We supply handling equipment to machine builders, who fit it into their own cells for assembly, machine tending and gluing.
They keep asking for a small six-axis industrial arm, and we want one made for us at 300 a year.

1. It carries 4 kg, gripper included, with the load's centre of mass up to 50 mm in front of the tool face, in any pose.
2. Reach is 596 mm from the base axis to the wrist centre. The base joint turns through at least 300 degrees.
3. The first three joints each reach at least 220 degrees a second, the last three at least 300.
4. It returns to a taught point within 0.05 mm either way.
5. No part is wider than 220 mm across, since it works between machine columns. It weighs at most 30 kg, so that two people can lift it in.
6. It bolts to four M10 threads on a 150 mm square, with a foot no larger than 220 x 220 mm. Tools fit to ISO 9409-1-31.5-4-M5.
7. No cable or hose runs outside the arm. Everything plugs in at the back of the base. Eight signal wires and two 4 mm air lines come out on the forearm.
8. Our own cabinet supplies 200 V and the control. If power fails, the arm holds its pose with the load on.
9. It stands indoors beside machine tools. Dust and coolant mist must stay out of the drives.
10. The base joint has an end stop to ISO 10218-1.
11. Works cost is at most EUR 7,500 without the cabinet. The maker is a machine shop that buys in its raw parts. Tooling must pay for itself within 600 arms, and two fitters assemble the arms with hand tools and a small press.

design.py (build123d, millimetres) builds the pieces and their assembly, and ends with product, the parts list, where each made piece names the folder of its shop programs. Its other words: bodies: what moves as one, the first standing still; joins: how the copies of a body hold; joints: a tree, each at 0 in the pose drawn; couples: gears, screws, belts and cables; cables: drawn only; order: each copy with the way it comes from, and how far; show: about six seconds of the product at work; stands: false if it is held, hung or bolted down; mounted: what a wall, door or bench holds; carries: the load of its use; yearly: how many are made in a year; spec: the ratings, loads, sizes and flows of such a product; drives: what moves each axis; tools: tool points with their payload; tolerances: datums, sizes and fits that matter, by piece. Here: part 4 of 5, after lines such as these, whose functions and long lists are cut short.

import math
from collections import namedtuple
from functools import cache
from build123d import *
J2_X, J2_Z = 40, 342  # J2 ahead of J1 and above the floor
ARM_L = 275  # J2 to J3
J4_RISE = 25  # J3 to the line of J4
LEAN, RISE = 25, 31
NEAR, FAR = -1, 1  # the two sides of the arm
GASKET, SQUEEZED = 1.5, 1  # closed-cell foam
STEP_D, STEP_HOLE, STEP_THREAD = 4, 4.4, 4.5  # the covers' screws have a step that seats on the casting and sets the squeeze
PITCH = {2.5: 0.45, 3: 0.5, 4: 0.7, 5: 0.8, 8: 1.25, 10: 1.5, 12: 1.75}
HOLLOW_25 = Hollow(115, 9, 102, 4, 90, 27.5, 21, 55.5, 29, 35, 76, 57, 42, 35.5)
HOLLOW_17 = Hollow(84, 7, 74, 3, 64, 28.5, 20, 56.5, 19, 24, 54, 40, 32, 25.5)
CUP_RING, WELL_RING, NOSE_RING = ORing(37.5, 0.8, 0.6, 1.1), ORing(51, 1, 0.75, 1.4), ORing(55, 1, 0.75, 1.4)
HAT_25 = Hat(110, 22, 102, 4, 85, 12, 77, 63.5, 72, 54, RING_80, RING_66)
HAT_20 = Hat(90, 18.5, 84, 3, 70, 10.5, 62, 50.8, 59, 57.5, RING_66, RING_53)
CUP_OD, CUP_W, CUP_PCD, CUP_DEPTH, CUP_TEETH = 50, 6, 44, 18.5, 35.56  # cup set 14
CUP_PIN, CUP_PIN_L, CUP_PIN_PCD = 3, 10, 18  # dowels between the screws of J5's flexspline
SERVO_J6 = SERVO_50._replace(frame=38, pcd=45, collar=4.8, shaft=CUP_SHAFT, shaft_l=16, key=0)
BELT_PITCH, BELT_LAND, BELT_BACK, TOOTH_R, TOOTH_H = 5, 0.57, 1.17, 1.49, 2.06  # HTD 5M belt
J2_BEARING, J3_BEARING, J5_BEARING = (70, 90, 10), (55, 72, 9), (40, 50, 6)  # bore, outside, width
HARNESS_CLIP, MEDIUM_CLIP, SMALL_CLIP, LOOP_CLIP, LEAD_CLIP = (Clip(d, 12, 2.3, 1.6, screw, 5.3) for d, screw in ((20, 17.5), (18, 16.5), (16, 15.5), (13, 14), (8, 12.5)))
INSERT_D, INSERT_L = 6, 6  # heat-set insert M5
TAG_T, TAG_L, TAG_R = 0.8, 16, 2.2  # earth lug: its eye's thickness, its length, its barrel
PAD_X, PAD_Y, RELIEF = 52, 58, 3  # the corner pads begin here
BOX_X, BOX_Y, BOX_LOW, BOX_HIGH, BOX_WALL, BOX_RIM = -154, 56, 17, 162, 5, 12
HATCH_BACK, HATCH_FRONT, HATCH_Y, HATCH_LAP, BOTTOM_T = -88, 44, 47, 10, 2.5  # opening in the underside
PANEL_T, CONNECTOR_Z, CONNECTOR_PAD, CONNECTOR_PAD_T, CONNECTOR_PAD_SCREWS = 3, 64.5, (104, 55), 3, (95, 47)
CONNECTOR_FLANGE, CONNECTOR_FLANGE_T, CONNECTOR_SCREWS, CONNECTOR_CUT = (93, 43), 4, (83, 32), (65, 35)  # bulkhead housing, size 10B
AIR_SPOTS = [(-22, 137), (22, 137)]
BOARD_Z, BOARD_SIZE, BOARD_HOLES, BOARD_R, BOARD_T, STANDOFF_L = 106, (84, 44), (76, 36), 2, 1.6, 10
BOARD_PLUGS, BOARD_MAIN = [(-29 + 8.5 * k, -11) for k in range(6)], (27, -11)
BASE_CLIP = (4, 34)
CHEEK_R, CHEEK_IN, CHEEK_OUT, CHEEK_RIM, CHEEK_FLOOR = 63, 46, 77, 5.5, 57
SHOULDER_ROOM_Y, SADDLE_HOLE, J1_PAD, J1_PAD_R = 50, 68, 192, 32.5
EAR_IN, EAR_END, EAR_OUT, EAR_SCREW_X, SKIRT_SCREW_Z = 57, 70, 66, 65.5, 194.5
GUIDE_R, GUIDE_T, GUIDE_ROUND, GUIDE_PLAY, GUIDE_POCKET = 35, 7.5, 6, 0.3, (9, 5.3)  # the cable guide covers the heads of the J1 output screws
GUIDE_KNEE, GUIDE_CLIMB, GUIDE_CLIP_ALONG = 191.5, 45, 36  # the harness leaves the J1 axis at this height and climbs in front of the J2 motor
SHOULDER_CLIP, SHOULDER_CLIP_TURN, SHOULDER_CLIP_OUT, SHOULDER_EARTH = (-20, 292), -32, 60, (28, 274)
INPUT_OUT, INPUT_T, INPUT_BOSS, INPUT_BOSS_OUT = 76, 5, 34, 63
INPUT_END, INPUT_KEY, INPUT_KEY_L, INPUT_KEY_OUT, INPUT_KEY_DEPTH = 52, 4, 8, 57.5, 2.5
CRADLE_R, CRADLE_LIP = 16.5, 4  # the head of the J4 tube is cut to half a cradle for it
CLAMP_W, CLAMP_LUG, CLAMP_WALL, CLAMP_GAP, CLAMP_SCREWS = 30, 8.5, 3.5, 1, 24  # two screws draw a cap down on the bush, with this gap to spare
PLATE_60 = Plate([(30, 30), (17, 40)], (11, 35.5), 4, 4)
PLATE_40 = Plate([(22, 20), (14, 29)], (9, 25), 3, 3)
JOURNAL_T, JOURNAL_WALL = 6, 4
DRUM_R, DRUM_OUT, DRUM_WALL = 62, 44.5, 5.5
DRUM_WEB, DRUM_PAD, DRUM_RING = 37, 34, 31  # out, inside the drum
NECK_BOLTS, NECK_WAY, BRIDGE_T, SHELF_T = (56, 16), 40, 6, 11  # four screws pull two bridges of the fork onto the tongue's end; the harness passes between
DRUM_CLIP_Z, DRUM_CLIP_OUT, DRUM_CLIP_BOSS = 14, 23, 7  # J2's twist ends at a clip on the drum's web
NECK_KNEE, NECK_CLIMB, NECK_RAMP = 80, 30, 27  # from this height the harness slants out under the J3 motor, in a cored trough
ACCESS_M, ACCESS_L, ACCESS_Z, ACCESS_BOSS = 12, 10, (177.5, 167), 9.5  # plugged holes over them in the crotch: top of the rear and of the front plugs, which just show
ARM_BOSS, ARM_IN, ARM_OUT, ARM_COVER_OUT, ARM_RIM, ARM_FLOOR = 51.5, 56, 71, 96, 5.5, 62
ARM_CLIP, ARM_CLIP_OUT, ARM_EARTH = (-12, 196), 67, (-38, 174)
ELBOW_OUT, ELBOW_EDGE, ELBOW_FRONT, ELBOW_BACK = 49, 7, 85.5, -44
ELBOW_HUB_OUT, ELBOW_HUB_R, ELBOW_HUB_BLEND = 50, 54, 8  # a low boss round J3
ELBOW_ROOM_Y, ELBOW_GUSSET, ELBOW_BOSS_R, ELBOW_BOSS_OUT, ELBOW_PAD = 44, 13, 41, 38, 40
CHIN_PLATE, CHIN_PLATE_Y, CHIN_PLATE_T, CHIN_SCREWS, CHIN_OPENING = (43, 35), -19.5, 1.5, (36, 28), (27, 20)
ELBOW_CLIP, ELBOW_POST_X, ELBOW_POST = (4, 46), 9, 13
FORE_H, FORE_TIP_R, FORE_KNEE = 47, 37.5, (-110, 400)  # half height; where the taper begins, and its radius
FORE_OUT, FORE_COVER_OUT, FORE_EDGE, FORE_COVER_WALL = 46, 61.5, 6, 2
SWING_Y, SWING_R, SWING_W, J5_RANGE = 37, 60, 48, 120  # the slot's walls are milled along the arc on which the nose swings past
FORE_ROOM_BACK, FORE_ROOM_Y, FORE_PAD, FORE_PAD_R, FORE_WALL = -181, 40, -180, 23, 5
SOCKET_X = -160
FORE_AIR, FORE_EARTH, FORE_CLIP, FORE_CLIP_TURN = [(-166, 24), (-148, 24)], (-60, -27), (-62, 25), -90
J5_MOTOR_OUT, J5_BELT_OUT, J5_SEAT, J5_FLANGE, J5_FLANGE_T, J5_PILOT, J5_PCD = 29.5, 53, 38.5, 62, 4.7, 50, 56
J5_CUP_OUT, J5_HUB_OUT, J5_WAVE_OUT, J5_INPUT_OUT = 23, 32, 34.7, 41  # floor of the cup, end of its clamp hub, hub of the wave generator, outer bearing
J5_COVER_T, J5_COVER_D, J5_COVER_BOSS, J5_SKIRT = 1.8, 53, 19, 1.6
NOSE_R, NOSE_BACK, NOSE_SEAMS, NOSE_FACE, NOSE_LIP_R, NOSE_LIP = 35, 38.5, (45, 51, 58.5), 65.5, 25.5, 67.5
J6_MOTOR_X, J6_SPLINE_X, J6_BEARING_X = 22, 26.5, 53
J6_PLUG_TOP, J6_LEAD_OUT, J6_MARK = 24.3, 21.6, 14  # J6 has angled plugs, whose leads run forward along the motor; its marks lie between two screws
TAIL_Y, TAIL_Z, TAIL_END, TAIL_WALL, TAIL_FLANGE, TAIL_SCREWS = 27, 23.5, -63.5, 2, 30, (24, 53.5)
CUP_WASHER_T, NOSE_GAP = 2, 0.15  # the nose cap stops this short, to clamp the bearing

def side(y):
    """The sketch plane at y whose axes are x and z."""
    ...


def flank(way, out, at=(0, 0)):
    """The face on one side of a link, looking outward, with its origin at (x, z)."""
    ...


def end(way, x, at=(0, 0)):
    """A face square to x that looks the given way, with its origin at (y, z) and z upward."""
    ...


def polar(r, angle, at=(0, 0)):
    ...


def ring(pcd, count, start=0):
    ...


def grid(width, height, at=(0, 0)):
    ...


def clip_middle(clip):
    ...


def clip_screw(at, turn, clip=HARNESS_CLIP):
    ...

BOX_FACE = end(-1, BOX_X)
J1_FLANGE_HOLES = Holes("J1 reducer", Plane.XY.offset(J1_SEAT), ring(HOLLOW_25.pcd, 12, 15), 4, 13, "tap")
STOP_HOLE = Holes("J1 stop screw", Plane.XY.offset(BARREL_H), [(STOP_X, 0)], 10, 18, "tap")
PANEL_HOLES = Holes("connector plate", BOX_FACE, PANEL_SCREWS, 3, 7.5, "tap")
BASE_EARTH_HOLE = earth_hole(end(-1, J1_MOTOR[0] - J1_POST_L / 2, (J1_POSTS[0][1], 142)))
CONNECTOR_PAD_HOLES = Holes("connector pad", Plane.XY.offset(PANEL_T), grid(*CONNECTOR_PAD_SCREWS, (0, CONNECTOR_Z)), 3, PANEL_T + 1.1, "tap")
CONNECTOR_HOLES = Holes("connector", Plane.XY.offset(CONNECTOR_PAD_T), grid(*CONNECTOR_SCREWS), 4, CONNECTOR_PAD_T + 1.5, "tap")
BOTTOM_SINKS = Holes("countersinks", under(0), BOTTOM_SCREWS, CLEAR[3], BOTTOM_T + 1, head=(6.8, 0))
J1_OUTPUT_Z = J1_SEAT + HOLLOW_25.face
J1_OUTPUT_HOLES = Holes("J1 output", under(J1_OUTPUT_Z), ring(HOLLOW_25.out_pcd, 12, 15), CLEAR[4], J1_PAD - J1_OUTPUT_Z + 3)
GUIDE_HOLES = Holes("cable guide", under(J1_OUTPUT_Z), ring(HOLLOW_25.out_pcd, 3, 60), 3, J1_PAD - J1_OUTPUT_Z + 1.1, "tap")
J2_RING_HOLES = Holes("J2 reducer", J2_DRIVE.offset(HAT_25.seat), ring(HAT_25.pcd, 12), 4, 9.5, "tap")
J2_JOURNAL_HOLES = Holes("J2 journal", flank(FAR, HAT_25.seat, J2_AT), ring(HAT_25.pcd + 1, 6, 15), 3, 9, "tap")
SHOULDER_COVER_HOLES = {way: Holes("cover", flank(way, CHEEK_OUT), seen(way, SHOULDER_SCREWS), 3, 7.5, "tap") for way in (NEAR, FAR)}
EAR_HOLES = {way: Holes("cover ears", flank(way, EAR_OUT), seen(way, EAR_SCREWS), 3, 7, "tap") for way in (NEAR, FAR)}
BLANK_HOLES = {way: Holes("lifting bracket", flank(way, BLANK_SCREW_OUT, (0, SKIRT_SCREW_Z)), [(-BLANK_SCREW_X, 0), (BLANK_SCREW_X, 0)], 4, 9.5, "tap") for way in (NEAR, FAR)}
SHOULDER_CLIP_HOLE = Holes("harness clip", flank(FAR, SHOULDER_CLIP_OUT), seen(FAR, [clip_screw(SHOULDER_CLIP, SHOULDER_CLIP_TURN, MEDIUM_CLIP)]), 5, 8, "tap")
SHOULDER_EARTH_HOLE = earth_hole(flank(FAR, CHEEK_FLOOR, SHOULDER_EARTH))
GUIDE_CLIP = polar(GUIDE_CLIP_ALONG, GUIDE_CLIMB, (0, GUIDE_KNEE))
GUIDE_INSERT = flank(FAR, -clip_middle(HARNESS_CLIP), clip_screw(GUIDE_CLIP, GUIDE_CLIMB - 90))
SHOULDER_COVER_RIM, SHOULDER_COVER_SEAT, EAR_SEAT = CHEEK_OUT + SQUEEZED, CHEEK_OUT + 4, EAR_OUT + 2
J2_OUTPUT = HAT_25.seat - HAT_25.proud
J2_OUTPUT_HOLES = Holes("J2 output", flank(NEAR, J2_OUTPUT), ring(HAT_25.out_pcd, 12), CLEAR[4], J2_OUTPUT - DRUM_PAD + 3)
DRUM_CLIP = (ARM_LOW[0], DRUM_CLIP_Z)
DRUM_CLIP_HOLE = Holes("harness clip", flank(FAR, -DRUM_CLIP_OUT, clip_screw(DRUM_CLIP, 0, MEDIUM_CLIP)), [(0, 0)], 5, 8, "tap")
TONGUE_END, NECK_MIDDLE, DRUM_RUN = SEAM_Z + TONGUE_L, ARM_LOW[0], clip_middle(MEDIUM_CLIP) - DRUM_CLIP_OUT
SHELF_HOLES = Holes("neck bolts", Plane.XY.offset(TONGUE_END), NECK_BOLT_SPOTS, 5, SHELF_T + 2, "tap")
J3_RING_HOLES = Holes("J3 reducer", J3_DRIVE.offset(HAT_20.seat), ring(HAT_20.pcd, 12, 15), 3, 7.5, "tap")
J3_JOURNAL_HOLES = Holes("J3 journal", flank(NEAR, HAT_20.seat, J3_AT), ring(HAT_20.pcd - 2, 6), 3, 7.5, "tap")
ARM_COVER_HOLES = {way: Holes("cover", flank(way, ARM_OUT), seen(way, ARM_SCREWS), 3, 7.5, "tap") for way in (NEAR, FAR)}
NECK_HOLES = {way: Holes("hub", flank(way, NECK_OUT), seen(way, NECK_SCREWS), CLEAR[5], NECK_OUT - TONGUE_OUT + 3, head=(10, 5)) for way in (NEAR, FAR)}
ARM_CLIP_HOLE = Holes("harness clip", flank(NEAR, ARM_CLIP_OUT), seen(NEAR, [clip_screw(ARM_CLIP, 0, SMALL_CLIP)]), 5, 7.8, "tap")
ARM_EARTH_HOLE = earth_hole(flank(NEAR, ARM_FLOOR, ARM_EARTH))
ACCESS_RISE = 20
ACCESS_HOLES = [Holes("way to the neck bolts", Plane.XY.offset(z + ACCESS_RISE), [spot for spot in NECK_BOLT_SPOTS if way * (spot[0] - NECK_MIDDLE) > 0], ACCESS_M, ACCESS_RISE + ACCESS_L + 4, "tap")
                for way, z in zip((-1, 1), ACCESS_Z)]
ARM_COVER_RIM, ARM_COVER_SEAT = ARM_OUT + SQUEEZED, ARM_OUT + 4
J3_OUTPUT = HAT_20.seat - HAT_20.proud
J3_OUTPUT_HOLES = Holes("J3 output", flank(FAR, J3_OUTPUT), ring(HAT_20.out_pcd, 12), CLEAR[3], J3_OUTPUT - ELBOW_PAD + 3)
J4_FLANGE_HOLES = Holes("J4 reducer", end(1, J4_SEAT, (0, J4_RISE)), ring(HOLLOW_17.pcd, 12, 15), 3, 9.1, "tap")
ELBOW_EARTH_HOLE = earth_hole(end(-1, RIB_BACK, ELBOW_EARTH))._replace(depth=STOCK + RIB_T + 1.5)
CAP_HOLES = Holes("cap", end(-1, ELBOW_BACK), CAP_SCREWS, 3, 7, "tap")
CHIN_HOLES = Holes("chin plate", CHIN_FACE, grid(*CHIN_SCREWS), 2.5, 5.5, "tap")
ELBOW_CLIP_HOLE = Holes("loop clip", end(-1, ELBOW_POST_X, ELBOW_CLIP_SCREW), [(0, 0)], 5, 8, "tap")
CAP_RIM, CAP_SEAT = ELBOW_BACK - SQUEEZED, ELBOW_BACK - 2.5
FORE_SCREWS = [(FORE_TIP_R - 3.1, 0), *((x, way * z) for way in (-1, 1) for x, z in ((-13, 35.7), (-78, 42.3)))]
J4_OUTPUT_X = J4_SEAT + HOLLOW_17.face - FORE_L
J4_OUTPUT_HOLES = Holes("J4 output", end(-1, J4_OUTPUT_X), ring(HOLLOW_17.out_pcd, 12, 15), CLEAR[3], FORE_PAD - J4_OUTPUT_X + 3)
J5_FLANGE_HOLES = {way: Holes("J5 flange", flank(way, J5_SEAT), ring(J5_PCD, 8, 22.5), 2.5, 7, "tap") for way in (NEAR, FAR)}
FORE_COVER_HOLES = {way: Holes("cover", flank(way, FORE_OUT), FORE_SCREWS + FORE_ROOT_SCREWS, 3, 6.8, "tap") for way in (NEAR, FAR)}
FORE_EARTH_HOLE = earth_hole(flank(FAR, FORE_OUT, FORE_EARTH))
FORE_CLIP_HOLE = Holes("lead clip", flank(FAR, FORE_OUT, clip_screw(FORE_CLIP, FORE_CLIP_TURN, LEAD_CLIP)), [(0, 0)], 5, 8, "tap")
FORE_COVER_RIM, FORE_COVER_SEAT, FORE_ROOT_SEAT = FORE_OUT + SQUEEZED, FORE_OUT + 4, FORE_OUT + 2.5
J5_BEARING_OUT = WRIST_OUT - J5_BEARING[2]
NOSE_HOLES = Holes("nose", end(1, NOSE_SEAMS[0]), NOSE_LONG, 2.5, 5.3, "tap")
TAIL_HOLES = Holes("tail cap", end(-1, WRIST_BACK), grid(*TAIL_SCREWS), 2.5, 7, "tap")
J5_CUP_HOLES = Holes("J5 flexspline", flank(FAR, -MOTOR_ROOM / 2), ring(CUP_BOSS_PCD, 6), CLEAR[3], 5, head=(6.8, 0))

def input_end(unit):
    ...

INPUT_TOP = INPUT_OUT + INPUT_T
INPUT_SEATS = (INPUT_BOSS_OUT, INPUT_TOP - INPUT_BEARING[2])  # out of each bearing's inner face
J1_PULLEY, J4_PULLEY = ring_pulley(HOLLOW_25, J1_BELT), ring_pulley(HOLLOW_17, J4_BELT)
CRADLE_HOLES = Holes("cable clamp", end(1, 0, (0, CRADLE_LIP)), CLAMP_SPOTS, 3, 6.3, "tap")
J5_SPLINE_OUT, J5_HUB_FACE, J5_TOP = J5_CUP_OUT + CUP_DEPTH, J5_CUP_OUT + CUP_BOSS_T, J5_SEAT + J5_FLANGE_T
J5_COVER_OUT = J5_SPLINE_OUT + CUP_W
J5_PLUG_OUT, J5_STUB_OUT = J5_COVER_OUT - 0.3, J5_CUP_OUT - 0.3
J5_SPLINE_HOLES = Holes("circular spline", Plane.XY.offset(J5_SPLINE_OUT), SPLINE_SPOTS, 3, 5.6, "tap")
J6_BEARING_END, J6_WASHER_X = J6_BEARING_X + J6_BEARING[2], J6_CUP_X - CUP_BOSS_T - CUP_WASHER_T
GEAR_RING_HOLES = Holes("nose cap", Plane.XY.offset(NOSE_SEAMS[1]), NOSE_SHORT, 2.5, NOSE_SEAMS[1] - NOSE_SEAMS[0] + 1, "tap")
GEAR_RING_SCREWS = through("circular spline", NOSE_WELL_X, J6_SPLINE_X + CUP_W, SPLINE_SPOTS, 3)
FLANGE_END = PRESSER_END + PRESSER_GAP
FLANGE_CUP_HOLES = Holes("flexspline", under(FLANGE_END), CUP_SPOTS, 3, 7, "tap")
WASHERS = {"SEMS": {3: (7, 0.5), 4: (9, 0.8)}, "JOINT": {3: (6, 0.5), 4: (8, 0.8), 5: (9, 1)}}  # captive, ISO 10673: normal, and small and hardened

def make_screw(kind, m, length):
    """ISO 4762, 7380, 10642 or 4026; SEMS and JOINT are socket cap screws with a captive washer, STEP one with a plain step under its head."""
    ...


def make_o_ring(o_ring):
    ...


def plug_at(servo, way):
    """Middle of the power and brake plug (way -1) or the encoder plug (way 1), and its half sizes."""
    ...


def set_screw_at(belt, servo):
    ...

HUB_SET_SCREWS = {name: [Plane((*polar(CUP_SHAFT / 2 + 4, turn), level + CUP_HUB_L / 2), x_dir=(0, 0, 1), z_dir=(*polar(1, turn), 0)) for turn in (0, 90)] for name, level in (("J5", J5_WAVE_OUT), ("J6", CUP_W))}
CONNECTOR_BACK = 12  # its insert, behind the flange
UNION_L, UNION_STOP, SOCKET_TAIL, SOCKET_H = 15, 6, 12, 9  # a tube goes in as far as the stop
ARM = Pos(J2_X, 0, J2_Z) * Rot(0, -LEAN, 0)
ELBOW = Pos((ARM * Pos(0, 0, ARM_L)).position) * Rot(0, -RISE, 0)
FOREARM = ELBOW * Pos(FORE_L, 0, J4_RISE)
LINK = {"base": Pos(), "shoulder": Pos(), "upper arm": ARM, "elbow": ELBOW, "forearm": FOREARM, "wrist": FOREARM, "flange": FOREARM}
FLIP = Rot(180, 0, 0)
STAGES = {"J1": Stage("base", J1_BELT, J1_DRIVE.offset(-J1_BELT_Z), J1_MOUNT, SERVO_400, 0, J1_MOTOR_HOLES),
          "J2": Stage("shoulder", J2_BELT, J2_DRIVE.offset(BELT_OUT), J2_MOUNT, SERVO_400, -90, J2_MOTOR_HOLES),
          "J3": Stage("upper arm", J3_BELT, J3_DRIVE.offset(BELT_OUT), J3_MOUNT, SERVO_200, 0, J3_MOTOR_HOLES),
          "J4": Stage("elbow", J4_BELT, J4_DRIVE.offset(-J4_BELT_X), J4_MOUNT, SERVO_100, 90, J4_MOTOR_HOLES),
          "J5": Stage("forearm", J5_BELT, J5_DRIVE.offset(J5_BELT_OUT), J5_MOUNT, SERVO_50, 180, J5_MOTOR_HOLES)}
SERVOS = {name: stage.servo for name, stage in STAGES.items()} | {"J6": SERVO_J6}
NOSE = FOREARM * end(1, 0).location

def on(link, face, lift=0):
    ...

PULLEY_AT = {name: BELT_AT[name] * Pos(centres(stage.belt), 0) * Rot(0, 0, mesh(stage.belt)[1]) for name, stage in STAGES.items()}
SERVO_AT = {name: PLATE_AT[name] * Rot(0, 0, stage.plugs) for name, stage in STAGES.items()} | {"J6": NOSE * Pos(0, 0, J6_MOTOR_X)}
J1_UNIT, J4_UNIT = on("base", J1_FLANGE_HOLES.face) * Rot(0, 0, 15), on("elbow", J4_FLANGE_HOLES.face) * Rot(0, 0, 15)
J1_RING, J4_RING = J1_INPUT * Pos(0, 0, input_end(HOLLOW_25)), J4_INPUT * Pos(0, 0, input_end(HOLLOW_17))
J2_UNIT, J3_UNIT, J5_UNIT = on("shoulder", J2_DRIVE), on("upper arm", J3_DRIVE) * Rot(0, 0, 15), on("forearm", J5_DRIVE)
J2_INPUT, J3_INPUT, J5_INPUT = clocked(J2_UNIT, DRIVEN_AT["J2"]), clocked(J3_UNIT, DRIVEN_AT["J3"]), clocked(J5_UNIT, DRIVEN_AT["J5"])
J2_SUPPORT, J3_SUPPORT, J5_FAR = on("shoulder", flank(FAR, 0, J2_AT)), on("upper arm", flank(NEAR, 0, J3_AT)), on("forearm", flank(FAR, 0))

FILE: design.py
J2_RACES, J3_RACES = J2_SUPPORT * Pos(0, 0, DRUM_OUT - 0.5 - J2_BEARING[2]), J3_SUPPORT * Pos(0, 0, ELBOW_HUB_OUT - 0.5 - J3_BEARING[2])
J5_RACES = [place * Pos(0, 0, J5_BEARING_OUT) for place in (J5_UNIT, J5_FAR)]
INPUT_RACES = [place * Pos(0, 0, out) for place in (J2_INPUT, J3_INPUT) for out in INPUT_SEATS]
J5_INPUT_RACES, J5_STUB_RACES = J5_INPUT * Pos(0, 0, J5_INPUT_OUT), J5_INPUT * Pos(0, 0, J5_STUB_OUT)
J5_CUP = J5_UNIT * Pos(0, 0, J5_SPLINE_OUT)
J6_CUP, J6_PLUG = NOSE * Pos(0, 0, J6_SPLINE_X + CUP_W) * FLIP, SERVO_AT["J6"] * Pos(0, 0, SERVO_J6.collar)
# Each O-ring: its size, its body, and the middle of its groove. The motors' flanges and the wrist's screws and dowels are set with sealant.
O_RINGS = {name: (o_ring, body, place * Pos(0, 0, face + way * o_ring.depth / 2)) for name, o_ring, body, place, face, way in (
    ("J2 cover O-ring", HAT_25.cover_ring, "shoulder", J2_UNIT, INPUT_OUT, 1), ("J2 output O-ring", HAT_25.output_ring, "upper arm", J2_UNIT, J2_OUTPUT, 1),
    ("J3 cover O-ring", HAT_20.cover_ring, "upper arm", J3_UNIT, INPUT_OUT, 1), ("J3 output O-ring", HAT_20.output_ring, "elbow", J3_UNIT, J3_OUTPUT, 1),
    ("J5 carrier O-ring", CUP_RING, "forearm", J5_UNIT, J5_SPLINE_OUT, -1), ("J5 cover O-ring", CUP_RING, "forearm", J5_UNIT, J5_COVER_OUT, 1),
    ("J6 adapter O-ring", CUP_RING, "wrist", NOSE, J6_SPLINE_X, -1), ("J6 spline O-ring", CUP_RING, "wrist", NOSE, J6_SPLINE_X + CUP_W, 1),
    ("J6 well O-ring", WELL_RING, "wrist", NOSE, NOSE_SEAMS[1], -1), ("J6 cap O-ring", NOSE_RING, "wrist", NOSE, NOSE_SEAMS[2] + NOSE_GAP, -1))}

PANEL = on("base", BOX_FACE, SQUEEZED)
CONNECTOR_PAD_AT = PANEL * Pos(0, CONNECTOR_Z, PANEL_T)
CONNECTOR_AT = CONNECTOR_PAD_AT * Pos(0, 0, CONNECTOR_PAD_T)
BOARD_AT = on("base", end(1, BOX_X - SQUEEZED - PANEL_T + STANDOFF_L, (0, BOARD_Z)))
BOTTOM_AT = Pos(0, 0, RELIEF - BOTTOM_T)
STUD_AT = BOTTOM_AT * Pos(*clip_screw(BASE_CLIP, -90))
EARTHS = {link: on(link, hole.face) * Rot(0, 0, turn) for link, hole, turn in (("base", BASE_EARTH_HOLE, 180), ("shoulder", SHOULDER_EARTH_HOLE, 135), ("upper arm", ARM_EARTH_HOLE, -90),
                                                                               ("elbow", ELBOW_EARTH_HOLE, 90), ("forearm", FORE_EARTH_HOLE, 180))}
LEAD_CLIP_AT = on("forearm", flank(FAR, FORE_OUT, FORE_CLIP)) * Rot(0, 0, -FORE_CLIP_TURN)
LOOP_CLIP_AT = on("elbow", end(-1, ELBOW_POST_X, ELBOW_CLIP)) * Rot(0, 0, 90)
J4_TUBE_AT = NOSE * Pos(0, 0, FORE_PAD)
BUSH_AT = J4_TUBE_AT * Pos(0, 0, CRADLE_LIP)
CLIPS = [Pos(*BASE_CLIP, RELIEF) * Rot(0, 0, -90), on("shoulder", flank(FAR, GUIDE_INSERT.origin.Y, GUIDE_CLIP)) * Rot(0, 0, 90 - GUIDE_CLIMB)]
MEDIUM_CLIPS = [on("shoulder", flank(FAR, SHOULDER_CLIP_OUT, SHOULDER_CLIP)) * Rot(0, 0, -SHOULDER_CLIP_TURN), on("upper arm", flank(FAR, -DRUM_CLIP_OUT, DRUM_CLIP))]
SMALL_CLIP_AT = on("upper arm", flank(NEAR, ARM_CLIP_OUT, ARM_CLIP))
UNIONS = [*(PANEL * Pos(*spot, PANEL_T) for spot in AIR_SPOTS), *(FOREARM * Pos(*spot, FORE_H) for spot in FORE_AIR)]
SOCKET_AT = FOREARM * Pos(SOCKET_X, 0, FORE_H)
GIVE = (GASKET - SQUEEZED) / 2


def gaskets(link, out):
    return [on(link, side(y)) for y in (GIVE - out, out + GASKET - GIVE)]


def seats(place, holes, lift=0, behind=False):
    """Screws in a pattern of holes, with their heads at lift above its face; from behind, they point out of it."""
    return [place * holes.face.location * Pos(*spot, lift) * (FLIP if behind else Pos()) for spot in holes.spots]


def both(place, holes, lift=0):
    return [seat for way in (NEAR, FAR) for seat in seats(place, holes[way], lift)]


def plate_screws(name):
    stage = STAGES[name]
    plate = PLATE_60 if stage.servo.frame == 60 else PLATE_40
    return Screws("SEMS", plate.m, 2 * plate.m + 4, stage.link, seats(LINK[stage.link], stage.holes, plate.thick + WASHERS["SEMS"][plate.m][1]))


def motor_screws(name):
    servo = SERVOS[name]
    places = [SERVO_AT[name] * Pos(*spot, -servo.flange) * FLIP for spot in ring(servo.pcd, 4, 45)]
    return Screws("ISO4762", servo.m, servo.flange + servo.m, STAGES[name].link if name in STAGES else "wrist", places)


def set_screw(name):
    stage = STAGES[name]
    return Screws("ISO4026", stage.servo.m, stage.servo.m + 1, f"{name} rotor", [PULLEY_AT[name] * set_screw_at(stage.belt, stage.servo).location])


def caps(m, length, body, places):
    return Screws("ISO4762", m, length, body, places)


def washered(m, length, body, places):
    """Screws whose heads would otherwise bear on a casting."""
    return Screws("JOINT", m, length, body, [place * Pos(0, 0, WASHERS["JOINT"][m][1]) for place in places])


def stepped(link, step, *patterns, only=slice(None)):
    return Screws("STEP", 3, step + STEP_THREAD, link, [seat for holes in patterns for seat in seats(LINK[link], holes, step)[only]])


Screws = namedtuple("Screws", "kind m length body places")
HERE, RIM_SCREWS, ROOT_SCREWS = Pos(), slice(len(FORE_SCREWS)), slice(len(FORE_SCREWS), None)
SCREWS = {
    **{f"{name} motor screw": motor_screws(name) for name in SERVOS},
    **{f"{name} plate screw": plate_screws(name) for name in STAGES},
    **{f"{name} pulley set screw": set_screw(name) for name in STAGES},
    "J1 flange screw": caps(4, 20, "base", seats(HERE, J1_FLANGE_HOLES, HOLLOW_25.flange)),
    "J1 input screw": caps(3, 10, "J1 input", seats(J1_RING, J1_PULLEY.holes[0])),
    "J1 output screw": washered(4, 14, "shoulder", seats(HERE, J1_OUTPUT_HOLES, J1_OUTPUT_Z - J1_PAD, True)),
    "J1 stop screw": caps(10, 16, "base", seats(HERE, STOP_HOLE)),
    "J2 ring screw": caps(4, 35, "shoulder", seats(HERE, J2_RING_HOLES, INPUT_TOP - HAT_25.seat)),
    "J2 output screw": washered(4, 16, "upper arm", seats(ARM, J2_OUTPUT_HOLES, DRUM_PAD - J2_OUTPUT, True)),
    "J2 journal screw": caps(3, 12, "shoulder", seats(HERE, J2_JOURNAL_HOLES, JOURNAL_T)),
    "J2 end screw": Screws("ISO7380", 5, 10, "J2 input", [J2_INPUT * Pos(0, 0, INPUT_END - 1) * FLIP]),
    "Neck screw": caps(5, 16, "upper arm", both(ARM, NECK_HOLES, -NECK_HOLES[FAR].head[1])),
    "Neck bolt": washered(5, 16, "upper arm", seats(ARM, SHELF_HOLES, BRIDGE_T)),
    "Access plug": Screws("ISO4026", ACCESS_M, ACCESS_L, "upper arm", [seat for holes in ACCESS_HOLES for seat in seats(ARM, holes, -ACCESS_RISE)]),
    "J3 ring screw": washered(3, 30, "upper arm", seats(ARM, J3_RING_HOLES, INPUT_TOP - HAT_20.seat)),
    "J3 output screw": washered(3, 14, "elbow", seats(ELBOW, J3_OUTPUT_HOLES, ELBOW_PAD - J3_OUTPUT, True)),
    "J3 journal screw": caps(3, 12, "upper arm", seats(ARM, J3_JOURNAL_HOLES, JOURNAL_T)),
    "J3 end screw": Screws("ISO7380", 5, 10, "J3 input", [J3_INPUT * Pos(0, 0, INPUT_END - 1) * FLIP]),
    "J4 flange screw": caps(3, 14, "elbow", seats(ELBOW, J4_FLANGE_HOLES, HOLLOW_17.flange)),
    "J4 input screw": caps(3, 10, "J4 input", seats(J4_RING, J4_PULLEY.holes[0])),
    "J4 output screw": washered(3, 12, "forearm", seats(FOREARM, J4_OUTPUT_HOLES, J4_OUTPUT_X - FORE_PAD, True)),
    "J5 flange screw": caps(2.5, 10, "forearm", both(FOREARM, J5_FLANGE_HOLES, J5_FLANGE_T)),
    "J5 spline screw": caps(3, 12, "forearm", seats(J5_UNIT, J5_SPLINE_HOLES, CUP_W + J5_COVER_T)),
    "J5 cup screw": Screws("ISO10642", 3, 12, "wrist", seats(FOREARM, J5_CUP_HOLES, -0.04)),
    "J5 hub set screw": Screws("ISO4026", 3, 4, "J5 input", [J5_INPUT * face.location for face in HUB_SET_SCREWS["J5"]]),
    "J6 hub set screw": Screws("ISO4026", 3, 4, "J6 rotor", [J6_PLUG * face.location for face in HUB_SET_SCREWS["J6"]]),
    "J6 spline screw": caps(3, 20, "wrist", seats(NOSE, GEAR_RING_SCREWS)),
    "J6 cup screw": caps(3, 16, "flange", seats(NOSE, FLANGE_CUP_HOLES, FLANGE_END - J6_WASHER_X)),
    "Long nose screw": caps(2.5, 25, "wrist", seats(FOREARM, NOSE_HOLES, NOSE_FACE - NOSE_SEAMS[0])),
    "Short nose screw": caps(2.5, 20, "wrist", seats(NOSE, GEAR_RING_HOLES, NOSE_FACE - NOSE_SEAMS[1])),
    "Tail screw": caps(2.5, 8, "wrist", seats(FOREARM, TAIL_HOLES, TAIL_WALL)),
    "Connector screw": caps(3, 6, "base", seats(PANEL, CONNECTOR_PAD_HOLES, CONNECTOR_PAD_T)),
    "Housing screw": caps(4, 8, "base", seats(CONNECTOR_PAD_AT, CONNECTOR_HOLES, CONNECTOR_FLANGE_T)),
    "Board screw": caps(3, 6, "base", [BOARD_AT * Pos(*spot, BOARD_T) for spot in grid(*BOARD_HOLES)]),
    "Panel screw": stepped("base", SQUEEZED + PANEL_T, PANEL_HOLES),
    "Bottom screw": Screws("ISO10642", 3, 10, "base", seats(BOTTOM_AT, BOTTOM_SINKS, -0.04)),
    **{f"{link.capitalize()} earth screw": caps(4, 8, link, [place * Pos(0, 0, TAG_T)]) for link, place in EARTHS.items()},
    "Cable clamp screw": caps(3, 14, "forearm", seats(J4_TUBE_AT, CRADLE_HOLES, CLAMP_LUG)),
    "Lead clip screw": caps(5, 8, "forearm", seats(FOREARM, FORE_CLIP_HOLE, LEAD_CLIP.legs)),
    "Guide screw": Screws("SEMS", 3, 14, "shoulder", seats(HERE, GUIDE_HOLES, J1_OUTPUT_Z - J1_PAD - GUIDE_T - WASHERS["SEMS"][3][1], True)),
    "Guide clip screw": caps(5, 8, "shoulder", [on("shoulder", GUIDE_INSERT, HARNESS_CLIP.legs)]),
    "Drum clip screw": caps(5, 8, "upper arm", seats(ARM, DRUM_CLIP_HOLE, MEDIUM_CLIP.legs)),
    "Shoulder clip screw": caps(5, 8, "shoulder", seats(HERE, SHOULDER_CLIP_HOLE, MEDIUM_CLIP.legs)),
    "Arm clip screw": caps(5, 8, "upper arm", seats(ARM, ARM_CLIP_HOLE, SMALL_CLIP.legs)),
    "Loop clip screw": caps(5, 8, "elbow", seats(ELBOW, ELBOW_CLIP_HOLE, LOOP_CLIP.legs)),
    "Blanking screw": caps(4, 8, "shoulder", both(HERE, BLANK_HOLES)),
    "Shoulder cover screw": stepped("shoulder", SHOULDER_COVER_SEAT - CHEEK_OUT, *SHOULDER_COVER_HOLES.values()),
    "Ear screw": caps(3, 8, "shoulder", both(HERE, EAR_HOLES, EAR_SEAT - EAR_OUT)),
    "Arm cover screw": stepped("upper arm", ARM_COVER_SEAT - ARM_OUT, *ARM_COVER_HOLES.values()),
    "Cap screw": stepped("elbow", ELBOW_BACK - CAP_SEAT, CAP_HOLES),
    "Chin screw": caps(2.5, 6, "elbow", seats(ELBOW, CHIN_HOLES, CHIN_PLATE_T)),
    "Forearm cover screw": stepped("forearm", FORE_COVER_SEAT - FORE_OUT, *FORE_COVER_HOLES.values(), only=RIM_SCREWS),
    "Forearm root screw": stepped("forearm", FORE_ROOT_SEAT - FORE_OUT, *FORE_COVER_HOLES.values(), only=ROOT_SCREWS),
}


def screws(name):
    return [place * make_screw(*SCREWS[name][:3]) for place in SCREWS[name].places]


def placed_o_ring(name):
    size, _, place = O_RINGS[name]
    return place * make_o_ring(size)


# ================================================================ harness
# A power lead is a set of loose ETFE cores in a tinned copper braid, earthed at both ends; an encoder lead is three twisted pairs (supply, data, cell)
# in a like screen. Each has a woven sleeve, and the bundle lies in spiral wrap: the cores slide on each other when a joint turns.
POWER_D = {"J1": 5.5, "J2": 5.5, "J3": 5.5, "J4": 4.5, "J5": 4.5, "J6": 4.5}
ENCODER_D, MAIN_D, TOOL_D, EARTH_D, AIR_D, BEND = 4.2, 6, 4.8, 2, 4, 3.3  # bends have a radius of so many diameters
LANE, OUTER_LANE, LANE_TURN = 4.6, 7.8, 30  # from the middle of the bundle; the inner seven and an earth wire go on through J4
INNER, OUTER, GAPS = ring(2 * LANE, 6, LANE_TURN), ring(2 * OUTER_LANE, 6, LANE_TURN + 30), ring(2 * OUTER_LANE + 1, 6, LANE_TURN)
LANES = {"J2": (OUTER[3], OUTER[4]), "J3": (OUTER[1], OUTER[5]), "J4": (OUTER[2], OUTER[0]), "J5": (INNER[1], INNER[4]), "J6": (INNER[0], INNER[2]), "air": (INNER[5], INNER[3]),
         "tool": [(0, 0)], "J1 earth": [GAPS[2]], "J2 earth": [GAPS[1]], "J3 earth": [GAPS[1]], "J4 earth": [polar(5.9, LANE_TURN + 150)]}

# The bundle closes up in the medium clips, behind the leads of J2, and again in the small clip, behind those of J3.
MEDIUM_LANES = {"J3": ((-2.5, 5.7), (6.7, -1.6)), "J4": ((-6.5, -1.7), (3.1, 6.2)), "J5": ((1.1, 2.3), (0.1, -5.4)), "J6": ((5.6, 2.6), (-6.4, 2.7)), "air": ((2.6, -2.2), (-4.1, -5.2)),
                "tool": [(-1.9, -1.3)], "J2 earth": [(0.5, 8)]}
SMALL_LANES = {"J4": ((-5.6, -1.3), (3.5, 4.8)), "J5": ((-0.7, 3.3), (0.6, -5.7)), "J6": ((5.7, 1), (-5, 3.1)), "air": ((3.5, -2.7), (-3.4, -4.9)), "tool": [(-0.8, -1.4)], "J3 earth": [(0.2, 7)]}
CLIP_WAY = SHOULDER_CLIP_TURN + 90
SHOULDER_RUN, ARM_RUN = SHOULDER_CLIP_OUT + clip_middle(MEDIUM_CLIP), -ARM_CLIP_OUT - clip_middle(SMALL_CLIP)


def past_clip(at, way, along, y):
    x, z = polar(along, way, at)
    return x, y, z


# Corners of the bundle, each on its link. It passes each joint near that joint's axis, and is clamped on both sides of it, so that it lies still in the narrow ways.
# The hump at its start is slack, with which the connector plate is drawn out to reach the cell.
# The loop clip parts the turn of J3 from that of J4; behind it a free loop in the elbow's cap winds and unwinds with J4.
BASE_RUN, LOOP_X, NECK_TOP = RELIEF + clip_middle(HARNESS_CLIP), ELBOW_POST_X - clip_middle(LOOP_CLIP), NECK_KNEE + (DRUM_RUN - ARM_RUN) * math.tan(math.radians(NECK_CLIMB))
TRUNK = [("base", (-102, 36, 40)), ("base", (-86, 39, 100)), ("base", (-34, 46, 100)), ("base", (-34, BASE_CLIP[1], BASE_RUN)), ("base", (37, BASE_CLIP[1], BASE_RUN)),
         ("base", (34, 22, 66)), ("base", (0, 0, 94)), ("base", (0, 0, 170)), ("shoulder", (0, 0, GUIDE_KNEE)), ("shoulder", past_clip(GUIDE_CLIP, GUIDE_CLIMB, 35, 0)), ("shoulder", (22, SHOULDER_RUN, 238)),
         ("shoulder", past_clip(SHOULDER_CLIP, CLIP_WAY, -28, SHOULDER_RUN)), ("shoulder", past_clip(SHOULDER_CLIP, CLIP_WAY, 28, SHOULDER_RUN)), ("shoulder", (J2_X, 78, J2_Z)),
         ("upper arm", (NECK_MIDDLE, DRUM_RUN, DRUM_CLIP_Z - 32)), ("upper arm", (NECK_MIDDLE, DRUM_RUN, NECK_KNEE)), ("upper arm", (NECK_MIDDLE, ARM_RUN, NECK_TOP)),
         ("upper arm", (ARM_CLIP[0], ARM_RUN, 170)), ("upper arm", (ARM_CLIP[0], ARM_RUN, 220)), ("upper arm", (0, ARM_RUN, ARM_L)),
         ("elbow", (0, -26, 0)), ("elbow", (LOOP_X, -24, ELBOW_CLIP[1])), ("elbow", (LOOP_X, 30, ELBOW_CLIP[1])),
         ("elbow", (-52, 24, 42)), ("elbow", (-52, -12, 18)), ("elbow", (5, 0, J4_RISE)), ("forearm", (-155, 0, 0))]
TO_CHEEK, TO_ARM, TO_ELBOW = 11, 17, 21  # corners before the cheek's clip, before the fork's clip, and up to the elbow's middle
CLOSED_UP = dict.fromkeys(range(TO_CHEEK, TO_ARM), MEDIUM_LANES) | dict.fromkeys((TO_ARM, TO_ARM + 1), SMALL_LANES)
TRUNK_BEND, THIN_BEND = 24.6, 19  # radius of the bundle's middle line, before the elbow and from there on
AIR_DROPS = [[(-132, 38, 40)], []]  # the air tube on the bundle's side comes down beside the connector
# Behind the lead clip the leads of J6 lie one on the other in a free spiral under the far cover, which winds and unwinds with J5.
SPIRAL = [(-96, FORE_CLIP[1]), (-40, FORE_CLIP[1]), *(polar(28, turn) for turn in (67.5, 22.5, -22.5, -67.5)), (-44, -26), (-44, 9)]


def world(link, point):
    return (LINK[link] * Pos(*point)).position


def lane(name, k=0, stop=len(TRUNK), start=0):
    """One cable's corners beside those of the bundle; between the first and the last, its bends share their centres with the bundle's."""
    points = [world(*corner) for corner in TRUNK]
    ways = [(b - a).normalized() for a, b in zip(points, points[1:])]
    section = Plane((0, 0, 0), x_dir=ways[0].cross(ways[1]), z_dir=ways[0])
    across, up, route = section.x_dir, section.y_dir, []
    for i, (link, _) in enumerate(TRUNK[:stop]):
        x, y = (LANES | CLOSED_UP.get(i, {}))[name][k]
        offset = across * x + up * y
        before, after = ways[max(i - 1, 0)], ways[min(i, len(ways) - 1)]
        mitre, inward = before + after, after - before * before.dot(after)
        bend = [(TRUNK_BEND if i < TO_ELBOW - 1 else THIN_BEND) - offset.dot(inward.normalized())] if start < i < stop - 1 and inward.length > 0.02 else []
        route.append((link, points[i] + offset - before * (offset.dot(mitre) / before.dot(mitre)), *bend))
        across, up = (axis - mitre * (2 * axis.dot(mitre) / mitre.dot(mitre)) for axis in (across, up))
    return route[start:]


def via(link, *points):
    return [(link, world(link, point)) for point in points]


def behind(place, spot, depth):
    """A cable's start at something on the connector plate, and its first corner."""
    start = (place * Pos(*spot, depth)).position
    return [("base", start), ("base", Vector(-126, start.Y, start.Z))]


def pin(k):
    return behind(CONNECTOR_AT, (24 - 9.6 * (k % 6), 6 - 12 * (k // 6)), -CONNECTOR_BACK)


def plug_end(name, way, *leads):
    """The last corners before a motor's plug, each given from the plug in the motor's own axes."""
    at, half = plug_at(SERVOS[name], way)
    face = {"J2": Vector(0, 0, -half.Z), "J3": Vector(0, 0, -half.Z), "J6": Vector(J6_LEAD_OUT - at.X, 0, half.Z)}.get(name, Vector(half.X, 0, 0))
    return [(STAGES[name].link if name in STAGES else "wrist", (SERVO_AT[name] * Pos(at + face + Vector(*lead))).position) for lead in (*leads, (0, 0, 0))]


def motor_route(name, way):
    """The leads of J2 and J3 leave the bundle behind their link's first clip."""
    if name == "J1":
        return via("base", *((x, -43 + 3 * way, z) for x, z in ((-102, 34), (-88, 100), (-49, 100), (-49, 22), (-8 + 3 * way, 22)))) + plug_end(name, way, (25 + 3 * way, 0, 0))
    k = int(way > 0)
    if name == "J2":
        return lane(name, k, TO_CHEEK) + plug_end(name, way, (0, 0, -36))
    if name == "J3":
        return lane(name, k, TO_ARM) + plug_end(name, way, (0, 0, -46))
    if name == "J4":
        return lane(name, k, TO_ELBOW) + plug_end(name, way, (20, 0, 0))
    if name == "J5":
        return lane(name, k) + plug_end(name, way, (22, 0, 0))
    z, run = way * (POWER_D[name] + 0.3) / 2, FORE_OUT + clip_middle(LEAD_CLIP) - way * POWER_D[name] / 2
    spiral = [(-140, run, FORE_CLIP[1]), *((x, run, height) for x, height in SPIRAL), (0, run, z)]
    return lane(name, k) + via("forearm", *spiral) + via("wrist", (0, J6_LEAD_OUT, z)) + plug_end(name, way, (0, 0, 16))


def cable(d, finish, route):
    """Rounds each corner of a route to its own radius, or to a little over three diameters."""
    through = [(*route[0], route[1][1] - route[0][1])]
    for (_, a, *_), (link, p, *bend), (_, b, *_) in zip(route, route[1:], route[2:]):
        u, v = (p - a).normalized(), (b - p).normalized()
        turn, r = math.radians(u.get_angle(v)), bend[0] if bend else BEND * d
        start, inward, steps = p - u * (r * math.tan(turn / 2)), v - u * u.dot(v), math.ceil(1.3 * turn)
        arc = [(turn * k / steps, inward.normalized()) for k in range(steps + 1)] if turn > 0.02 else [(0, inward)]
        through += [(link, start + u * (r * math.sin(at)) + n * (r * (1 - math.cos(at))), u * math.cos(at) + n * math.sin(at)) for at, n in arc]
    through.append((*route[-1], route[-1][1] - route[-2][1]))
    return {"d": d, "finish": finish, "through": [[link, numbers(point, 2), numbers(way.normalized())] for link, point, way in through]}


def numbers(vector, digits=6):
    return [round(value, digits) + 0.0 for value in vector]


def lug_end(link, lead, *corners_before):
    """The last corners before a link's earth lug; lead is the straight length at its barrel."""
    return via(link, *corners_before) + [(link, (EARTHS[link] * Pos(TAG_L + along, 0, TAG_R)).position) for along in (lead, 0)]


def earth_wires():
    """From the connector to the base and to the shoulder, and from lug to lug across J2 to J4."""
    return [pin(6) + via("base", (-112, -8, 30), (-100, -8, 30)) + lug_end("base", 11, (-100, -9, 142)),
            pin(7) + lane("J1 earth", stop=TO_CHEEK) + lug_end("shoulder", 10),
            lug_end("shoulder", 10, (-28, 59.5, 256))[::-1] + lane("J2 earth", start=TO_CHEEK, stop=TO_ARM) + lug_end("upper arm", 22),
            lug_end("upper arm", 14, (-22, -71, 146))[::-1] + lane("J3 earth", start=TO_ARM, stop=TO_ELBOW) + lug_end("elbow", 12),
            lug_end("elbow", 22, (0, -30, 16))[::-1] + lane("J4 earth", start=TO_ELBOW) + lug_end("forearm", 20, (-148, 49, -27))]


def harness():
    board = [behind(BOARD_AT, spot, BOARD_T) for spot in (*BOARD_PLUGS, BOARD_MAIN)]
    air = [behind(UNIONS[k], (0, 0), -UNION_STOP) + via("base", *AIR_DROPS[k]) + lane("air", k) + via("forearm", (x, y, 13), (x, y, FORE_H - UNION_STOP)) for k, (x, y) in enumerate(FORE_AIR)]
    return [*(cable(POWER_D[name], "orange rubber", pin(k) + motor_route(name, -1)) for k, name in enumerate(SERVOS)),
            *(cable(ENCODER_D, "green rubber", board[k] + motor_route(name, 1)) for k, name in enumerate(SERVOS)),
            cable(MAIN_D, "green rubber", pin(9) + board[-1][::-1]),
            cable(TOOL_D, "black rubber", pin(11) + lane("tool")[:-1] + via("forearm", (SOCKET_X + 14, 0, 0), (SOCKET_X, 0, 28), (SOCKET_X, 0, FORE_H - SOCKET_TAIL))),
            *(cable(EARTH_D, "yellow rubber", route) for route in earth_wires()),
            *(cable(AIR_D, "blue plastic", route) for route in air)]


# ================================================================ the product
PAINT, ANODISED, BLACK = "#c4bcb6 paint", "anodised aluminium", "blackened steel"
MADE = {("aluminium A356", PAINT): ["Base", "Shoulder", "Arm hub", "Arm fork", "Elbow", "Forearm", "Wrist body"],
        ("ABS", PAINT): ["Near shoulder cover", "Far shoulder cover", "Near arm cover", "Far arm cover", "Elbow cap", "Forearm cover", "Tail cap"],
        ("aluminium 5052-H32", PAINT): ["Connector plate", "Chin plate"],
        ("aluminium 5052-H32", ANODISED): ["Cable clamp"],
        ("aluminium 6061-T6", PAINT): ["Gear ring", "Bearing ring", "Nose cap"],
        ("aluminium 6061-T6", ANODISED): ["J1 ring pulley", "J4 ring pulley", "J2 input cover", "J3 input cover", "J2 journal", "J3 journal", "J5 journal", "J1 cable tube", "J4 cable tube"],
        ("steel C45", BLACK): ["Input shaft", "J5 carrier", "J5 clamp hub", "J5 input shaft", "J5 grease cover", "Motor adapter", "Tool flange", "Cup washer"],
        ("steel C45", "bright steel"): ["Bearing spacer"],
        ("alloy steel 42CrMo4", "bright steel"): ["Clamp washer"],
        ("stainless spring steel 301", "stainless steel"): ["J5 shim"],
        ("mild steel S235", "zinc steel"): ["Bottom plate", "Large motor plate", "Small motor plate"],
        ("mild steel S235", PAINT): ["Connector adapter"],
        ("rubber NBR", "#8f8883 rubber"): ["Saddle plug", "Forearm plug", "Cable bush"],
        ("foam", "#3c3a38 rubber"): ["Panel gasket", "Shoulder gasket", "Arm gasket", "Cap gasket", "Forearm gasket"],
        ("PA12", "white plastic"): ["Cable guide"],
        ("FR4", "green plastic"): ["Battery board"]}
SERVO_PARTS = ("stator", "rotor", "brake", "encoder", "power plug", "encoder plug")
CUP_PARTS = ("circular spline", "flexspline", "wave generator")


def bought(name, material, finish, grams, threads=None, **more):
    return {"bought": name, "material": material, "finish": finish, "grams": grams, **({"threads": threads} if threads else {}), **more}


def thread(d, start, stop, male=False, pitch=None):
    return {"male": male, "d": d, "pitch": pitch or PITCH[d], "from": numbers(start, 3), "to": numbers(stop, 3)}


def tapped(spots, d, start, stop):
    return [thread(d, (*spot, start), (*spot, stop)) for spot in spots]


def screw_entry(name, sizes):
    """Screws of the joints are class 12.9 (set screws 45H), those with a normal captive washer zinc-plated steel, the rest stainless. All but the earth screws are set with medium threadlocker."""
    m, length = sizes.m, sizes.length
    if sizes.kind in WASHERS:
        washer, finish = ("captive washer", "zinc steel") if sizes.kind == "SEMS" else ("small hardened captive washer, class 12.9", BLACK)
        return bought(f"socket cap screw M{m}x{length} with {washer}", "steel", finish, m - 2, [thread(m, (0, 0, -WASHERS[sizes.kind][m][1]), (0, 0, -length), True)])
    if sizes.kind == "STEP":
        step = length - STEP_THREAD
        return bought(f"shoulder screw {STEP_D} x {step:g}, M{m}, socket head", "stainless steel", "stainless steel", 1, [thread(m, (0, 0, -step), (0, 0, -length), True)])
    return {"bought": f"{sizes.kind} M{m}x{length}", "finish": BLACK if name[:2] in SERVOS and name != "J1 stop screw" else "stainless steel"}


def servo_entries(name, servo):
    unit = f"AC servo motor {servo.watts} W 200 V, {servo.frame} frame, shaft {servo.shaft}, 3000 rpm (6000 at most), with shaft seal, 24 V brake, 17-bit absolute encoder and locking plugs with cord grips"
    shares = [("aluminium", "black paint", 0.5), ("steel", "bright steel", 0.2), ("steel", "grey steel", 0.24), ("PBT", "red plastic", 0.05), ("PA66", "black plastic", 0.005), ("PA66", "black plastic", 0.005)]
    return {f"{name} {part}": bought(unit, material, finish, round(share * servo.grams, 1)) for part, (material, finish, share) in zip(SERVO_PARTS, shares)}


def stage_entries(name, stage):
    belt, servo, face = stage.belt, stage.servo, set_screw_at(stage.belt, stage.servo)
    tap = [thread(servo.m, face.origin, face.origin - face.z_dir * (servo.m + 1))]
    return {f"{name} motor pulley": bought(f"timing pulley HTD 5M, {belt.driver} teeth, {belt.width} mm belt, bore {servo.shaft}, keyway", "aluminium", ANODISED, round(0.065 * belt.driver ** 2), tap),
            f"{name} belt": bought(f"timing belt round-tooth 5 mm, {belt.width} wide, endless, {belt.teeth * BELT_PITCH} long, {belt.teeth} teeth", "rubber", "black rubber", round(0.02 * belt.teeth * belt.width), flexible=True)}


def hollow_entries(name, unit, label, grams):
    label, low = f"strain wave reducer, sealed hollow unit {label}, bore {unit.bore}", input_end(unit)
    return {f"{name} reducer housing": bought(label, "alloy steel", "grey steel", grams[0]),
            f"{name} reducer output": bought(label, "bearing steel", "bright steel", grams[1], tapped(ring(unit.out_pcd, 12), unit.m, unit.face, unit.face - unit.m - 3)),
            f"{name} reducer input": bought(label, "alloy steel", "bright steel", grams[2], tapped(ring(unit.end_pcd, 6), 3, low, low + 4.5))}


def hat_entries(name, hat, label, grams):
    label, face = f"strain wave reducer, hat unit {label}, with sealed crossed roller output bearing", hat.seat - hat.proud
    return {f"{name} bearing ring": bought(label, "bearing steel", "grey steel", grams[0]), f"{name} flexspline": bought(label, "alloy steel", "bright steel", grams[1]),
            f"{name} circular spline": bought(label, "bearing steel", "bright steel", grams[2], tapped(ring(hat.out_pcd, 12), hat.m, face, face + 2.5 * hat.m)),
            f"{name} wave generator": bought(label, "bearing steel", "bright steel", grams[3])}


def cup_entries(name, label):
    label, taps = f"strain wave reducer, cup component set 14, {label}", [thread(3, face.origin, face.origin - face.z_dir * 4) for face in HUB_SET_SCREWS[name]]
    return {f"{name} circular spline": bought(label, "cast iron", "grey steel", 45), f"{name} flexspline": bought(label, "alloy steel", "bright steel", 18),
            f"{name} wave generator": bought(label, "bearing steel", "bright steel", 27, taps)}


def race_entries(name, label, grams=None):
    return {f"{name} {race} race": bought(label, "bearing steel", "bright steel", round(share * grams)) if grams else {"bought": label} for race, share in (("inner", 0.4), ("outer", 0.6))}


def piece_entries():
    pieces = {name: {"folder": name.lower().replace(" ", "_"), "material": material, "finish": finish} for (material, finish), names in MADE.items() for name in names}
    for name, servo in SERVOS.items():
        pieces |= servo_entries(name, servo) | (stage_entries(name, STAGES[name]) if name in STAGES else {})
    pieces |= hollow_entries("J1", HOLLOW_25, "25, 80 to 1, 63 N m", (1428, 420, 200)) | hollow_entries("J4", HOLLOW_17, "17, 50 to 1, 16 N m", (680, 200, 120))
    pieces |= hat_entries("J2", HAT_25, "25, 100 to 1, 67 N m", (430, 95, 300, 125)) | hat_entries("J3", HAT_20, "20, 80 to 1, 34 N m", (270, 60, 190, 80))
    pieces |= cup_entries("J5", "80 to 1, 7.8 N m, with dished wave generator and three dowel holes") | cup_entries("J6", "50 to 1, 5.4 N m")
    pieces |= race_entries("J2", "thin section bearing 70 x 90 x 10, radial, sealed, C3, 12.1 kN", 135) | race_entries("J3", "thin section bearing 55 x 72 x 9, radial, sealed, C3, 8.8 kN", 83)
    pieces |= race_entries("J5", "thin section bearing 40 x 50 x 6, deep groove, sealed, class P5, for axial preload, 2.5 kN", 23) | race_entries("J6", "crossed roller bearing 30 x 55 x 10, split outer ring, 8.36 kN", 120)
    pieces |= race_entries("Input", "BEARING 6901") | race_entries("J5 input", "BEARING 696") | race_entries("J5 stub", "BEARING 684")
    pieces |= {name: screw_entry(name, sizes) for name, sizes in SCREWS.items()}
    pieces |= {name: {"bought": f"ORING {o_ring.bore}x{o_ring.cord}"} for name, (o_ring, _, _) in O_RINGS.items()}
    return pieces | {
        "Input key": bought("parallel key DIN6885 A 4 x 4 x 8, steel C45", "steel", "bright steel", 1),
        "End washer": bought("large or penny washer ISO7093 M5, 15 x 1, zinc steel", "steel", "zinc steel", 1.2),
        "J6 seal": bought("rotary shaft seal 40 x 47 x 4, type A, nbr", "rubber", "black rubber", 3),
        "Input seal": bought("rotary shaft seal 15 x 21 x 4, type A, nbr", "rubber", "black rubber", 1),
        "J5 seal": bought("rotary shaft seal 8 x 12 x 3, type A, nbr", "rubber", "black rubber", 0.4),
        "J5 dowel": {"bought": f"ISO2338 {CUP_PIN}x{CUP_PIN_L}"},
        "J5 circlip": bought("shaft circlip DIN 471 6 x 0.7, groove 5.7 x 0.8", "spring steel", "blackened spring steel", 0.14, flexible=True),
        **{name: bought(f"cushioned cable clamp {clip.d} mm, {clip.width} wide, M5 eye", "steel", "zinc steel", grams)
           for name, clip, grams in (("Harness clip", HARNESS_CLIP, 10), ("Medium harness clip", MEDIUM_CLIP, 9.5), ("Small harness clip", SMALL_CLIP, 8.5),
                                     ("Loop clip", LOOP_CLIP, 7.5), ("Lead clip", LEAD_CLIP, 6))},
        "Union nut": {"bought": "ISO4035 M10x1", "finish": "nickel"},
        "Guide insert": {"bought": f"INSERT M5x{INSERT_L}"}, "Clip stud": {"bought": "STUD M5x10"}, "Clip nut": {"bought": "ISO7040 M5"}, "Standoff": {"bought": f"STANDOFF M3x{STANDOFF_L}"},
        "Earth lug": bought("crimp earth lug, toothed 4.3 mm eye, for two wires of 0.75 mm2", "copper", "tin", 1),
        "Base connector": bought("heavy-duty panel connector, bulkhead housing size 10B with high-density crimp insert, 75 contacts and earth, 250 V, 10 A", "aluminium", PAINT, 170),
        "Air union": bought("push-in pneumatic bulkhead union M10x1, 4 mm tube, 10 bar", "brass", "nickel", 9, [thread(10, (0, 0, 0), (0, 0, -11), True, 1)]),
        "User socket": bought("M12 sensor socket, 8 contacts, screw-in M16x1.5, 30 V, 2 A", "brass", "nickel", 18, [thread(16, (0, 0, 0), (0, 0, -9), True, 1.5), thread(12, (0, 0, SOCKET_H), (0, 0, SOCKET_H - 6), False, 1)]),
        "Socket cap": bought("screw cap for M12 sockets", "PA66", "#c4bcb6 plastic", 2, [thread(12, (0, 0, 0), (0, 0, -5), True, 1)])}


def copies(*names):
    """A name stands for its first copy, or for all copies of a screw."""
    return [copy for name in names for copy in ([name] if name[-1].isdigit() else [f"{name}-{k + 1}" for k in range(len(SCREWS[name].places) if name in SCREWS else 1)])]


def several(name, *numbers_of_copies):
    return [f"{name}-{k}" for k in numbers_of_copies]


def motor(name):
    return [f"{name} {part}" for part in SERVO_PARTS]


def drive_case(name):
    return [part for part in motor(name) if part != f"{name} rotor"] + [f"{name} belt"] * (name in STAGES)


def hat_input(name, k):
    return [f"{name} wave generator", f"Input shaft-{k}", f"Input key-{k}", f"Bearing spacer-{k}", f"End washer-{k}", *several("Input inner race", 2 * k - 1, 2 * k)]


BODIES = {
    "base": ["Base"],
    "shoulder": ["Shoulder", "J1 reducer output", "J1 cable tube", "Cable guide", "Guide insert", "Saddle plug", "J2 bearing ring", "J2 flexspline", "J2 input cover", "Input seal-1", *several("Input outer race", 1, 2), "J2 journal", "J2 inner race",
                 *drive_case("J2"), "Large motor plate-2", "Harness clip-2", "Medium harness clip-1", "Earth lug-2", *several("Shoulder gasket", 1, 2), "Near shoulder cover", "Far shoulder cover"],
    "upper arm": ["Arm hub", "Arm fork", "J2 circular spline", "J2 outer race", "J3 bearing ring", "J3 flexspline", "J3 input cover", "Input seal-2", *several("Input outer race", 3, 4), "J3 journal", "J3 inner race",
                  *drive_case("J3"), "Large motor plate-3", "Medium harness clip-2", "Small harness clip", "Earth lug-3", *several("Arm gasket", 1, 2), "Near arm cover", "Far arm cover"],
    "elbow": ["Elbow", "J3 circular spline", "J3 outer race", "J4 reducer housing", *drive_case("J4"), "Small motor plate-1", "Earth lug-4", "Loop clip", "Cap gasket", "Elbow cap", "Chin plate"],
    "forearm": ["Forearm", "J4 reducer output", "J4 cable tube", "Cable bush", "Cable clamp", "Forearm plug", "J5 carrier", "J5 journal", "J5 shim", "J5 circular spline", "J5 grease cover", "J5 input outer race", "J5 seal", *several("J5 inner race", 1, 2),
                *drive_case("J5"), "Small motor plate-2", "Earth lug-5", "Lead clip", "User socket", "Socket cap", *several("Air union", 3, 4), *several("Forearm gasket", 1, 2), *several("Forearm cover", 1, 2)],
    "wrist": ["Wrist body", *several("J5 outer race", 1, 2), "J5 flexspline", "J5 clamp hub", *several("J5 dowel", 1, 2, 3), "J5 stub outer race", *drive_case("J6"), "Motor adapter", "J6 circular spline",
              "Gear ring", "Bearing ring", "Nose cap", "J6 outer race", "J6 seal", "Tail cap"],
    "flange": ["Tool flange", "J6 inner race", "Clamp washer", "Cup washer", "J6 flexspline"],
    "J1 input": ["J1 reducer input", "J1 ring pulley"], "J2 input": hat_input("J2", 1), "J3 input": hat_input("J3", 2), "J4 input": ["J4 reducer input", "J4 ring pulley"],
    "J5 input": ["J5 input shaft", "J5 wave generator", "J5 circlip", "J5 input inner race", "J5 stub inner race"],
    **{f"{name} rotor": [f"{name} rotor", f"{name} motor pulley" if name in STAGES else "J6 wave generator"] for name in SERVOS}}

# range from the pose as drawn; rated and peak N m; degrees a second; turns of the wave generator for one of the joint
Joint = namedtuple("Joint", "on moves place range rated peak speed ratio gear pulley")
AXES = {"J1": Joint("base", "shoulder", J1_UNIT, (-170, 170), 63, 137, 300, -80, ("reducer input", "reducer output"), "J1 ring pulley-1"),
        "J2": Joint("shoulder", "upper arm", J2_SUPPORT, (LEAN - 90, LEAN + 130), 67, 157, 250, 101, ("wave generator", "circular spline"), "Input shaft-1"),
        "J3": Joint("upper arm", "elbow", J3_UNIT, (RISE - 190, RISE + 30), 34, 74, 300, 81, ("wave generator", "circular spline"), "Input shaft-2"),
        "J4": Joint("elbow", "forearm", J4_UNIT, (-170, 170), 16, 34, 400, -50, ("reducer input", "reducer output"), "J4 ring pulley-1"),
        "J5": Joint("forearm", "wrist", J5_FAR, (-J5_RANGE, J5_RANGE), 7.8, 23, 350, -80, ("wave generator", "flexspline"), "J5 input shaft-1"),
        "J6": Joint("wrist", "flange", NOSE, (-360, 360), 5.4, 16.5, 550, -50, ("wave generator", "flexspline"), None)}


def hinges(name, joint):
    def hinge(title, moves, place):
        return {"name": title, "type": "hinge", "on": joint.on, "moves": moves, "at": numbers(place.position, 4), "axis": numbers(joint.place.z_axis.direction)}

    belt_input = [hinge(f"{name} input", f"{name} input", joint.place)] if joint.pulley else []
    return [hinge(name, joint.moves, joint.place) | {"range": list(joint.range)}, *belt_input, hinge(f"{name} rotor", f"{name} rotor", SERVO_AT[name])]


def couples(name, joint):
    gear = {"follows": f"{name} {'input' if joint.pulley else 'rotor'}", "drive": name, "ratio": joint.ratio, "between": [f"{name} {part}-1" for part in joint.gear], "unit": True}
    belt = {"follows": f"{name} rotor", "drive": f"{name} input", "between": [f"{name} motor pulley-1", joint.pulley], "belt": f"{name} belt-1"}
    return [gear, belt] if joint.pulley else [gear]


def put(place, travel, *names):
    """They come along the z axis of a place: from above it, or with a negative travel from below."""
    names = [name if name[0] == "@" else copy for name in names for copy in ([name] if name[0] == "@" else copies(name))]
    return {"put": names, "from": numbers(place.z_axis.direction * math.copysign(1, travel)), "travel": abs(travel)}


def screwed(name, travel=60, only=slice(None)):
    """One step for each direction in which these screws go."""
    ways = {}
    for copy, place in list(zip(copies(name), SCREWS[name].places))[only]:
        ways.setdefault(tuple(numbers(place.z_axis.direction)), []).append(copy)
    return [{"put": names, "from": list(way), "travel": travel} for way, names in ways.items()]


def group(name, first, *steps):
    return {"group": name, "steps": [{"put": copies(*first)}, *steps]}


def drive_steps(name, plate, way_in):
    """Motor, plate and pulley are joined on the bench, go in as one, and slide to tighten the belt."""
    place = SERVO_AT[name]
    return [group(f"{name} motor", motor(name), put(place, 50, plate), *screwed(f"{name} motor screw", 130), put(place, 50, f"{name} motor pulley"), *screwed(f"{name} pulley set screw")),
            {"put": [f"@{name} motor"], **way_in}, {"put": [f"{name} belt-1"], "in_place": "wound"}, *screwed(f"{name} plate screw", 160)]


def along(place, travel):
    return {key: value for key, value in put(place, travel).items() if key != "put"}


def hollow_steps(name, unit):
    return [group(f"{name} reducer", [f"{name} reducer {part}" for part in ("housing", "output", "input")], put(unit, -30, f"{name} ring pulley"), *screwed(f"{name} input screw")),
            put(unit, 90, f"@{name} reducer"), *screwed(f"{name} flange screw")]


def races(name, *numbers_of_copies):
    return [f"{name} {race} race-{k}" for k in numbers_of_copies or (1,) for race in ("inner", "outer")]
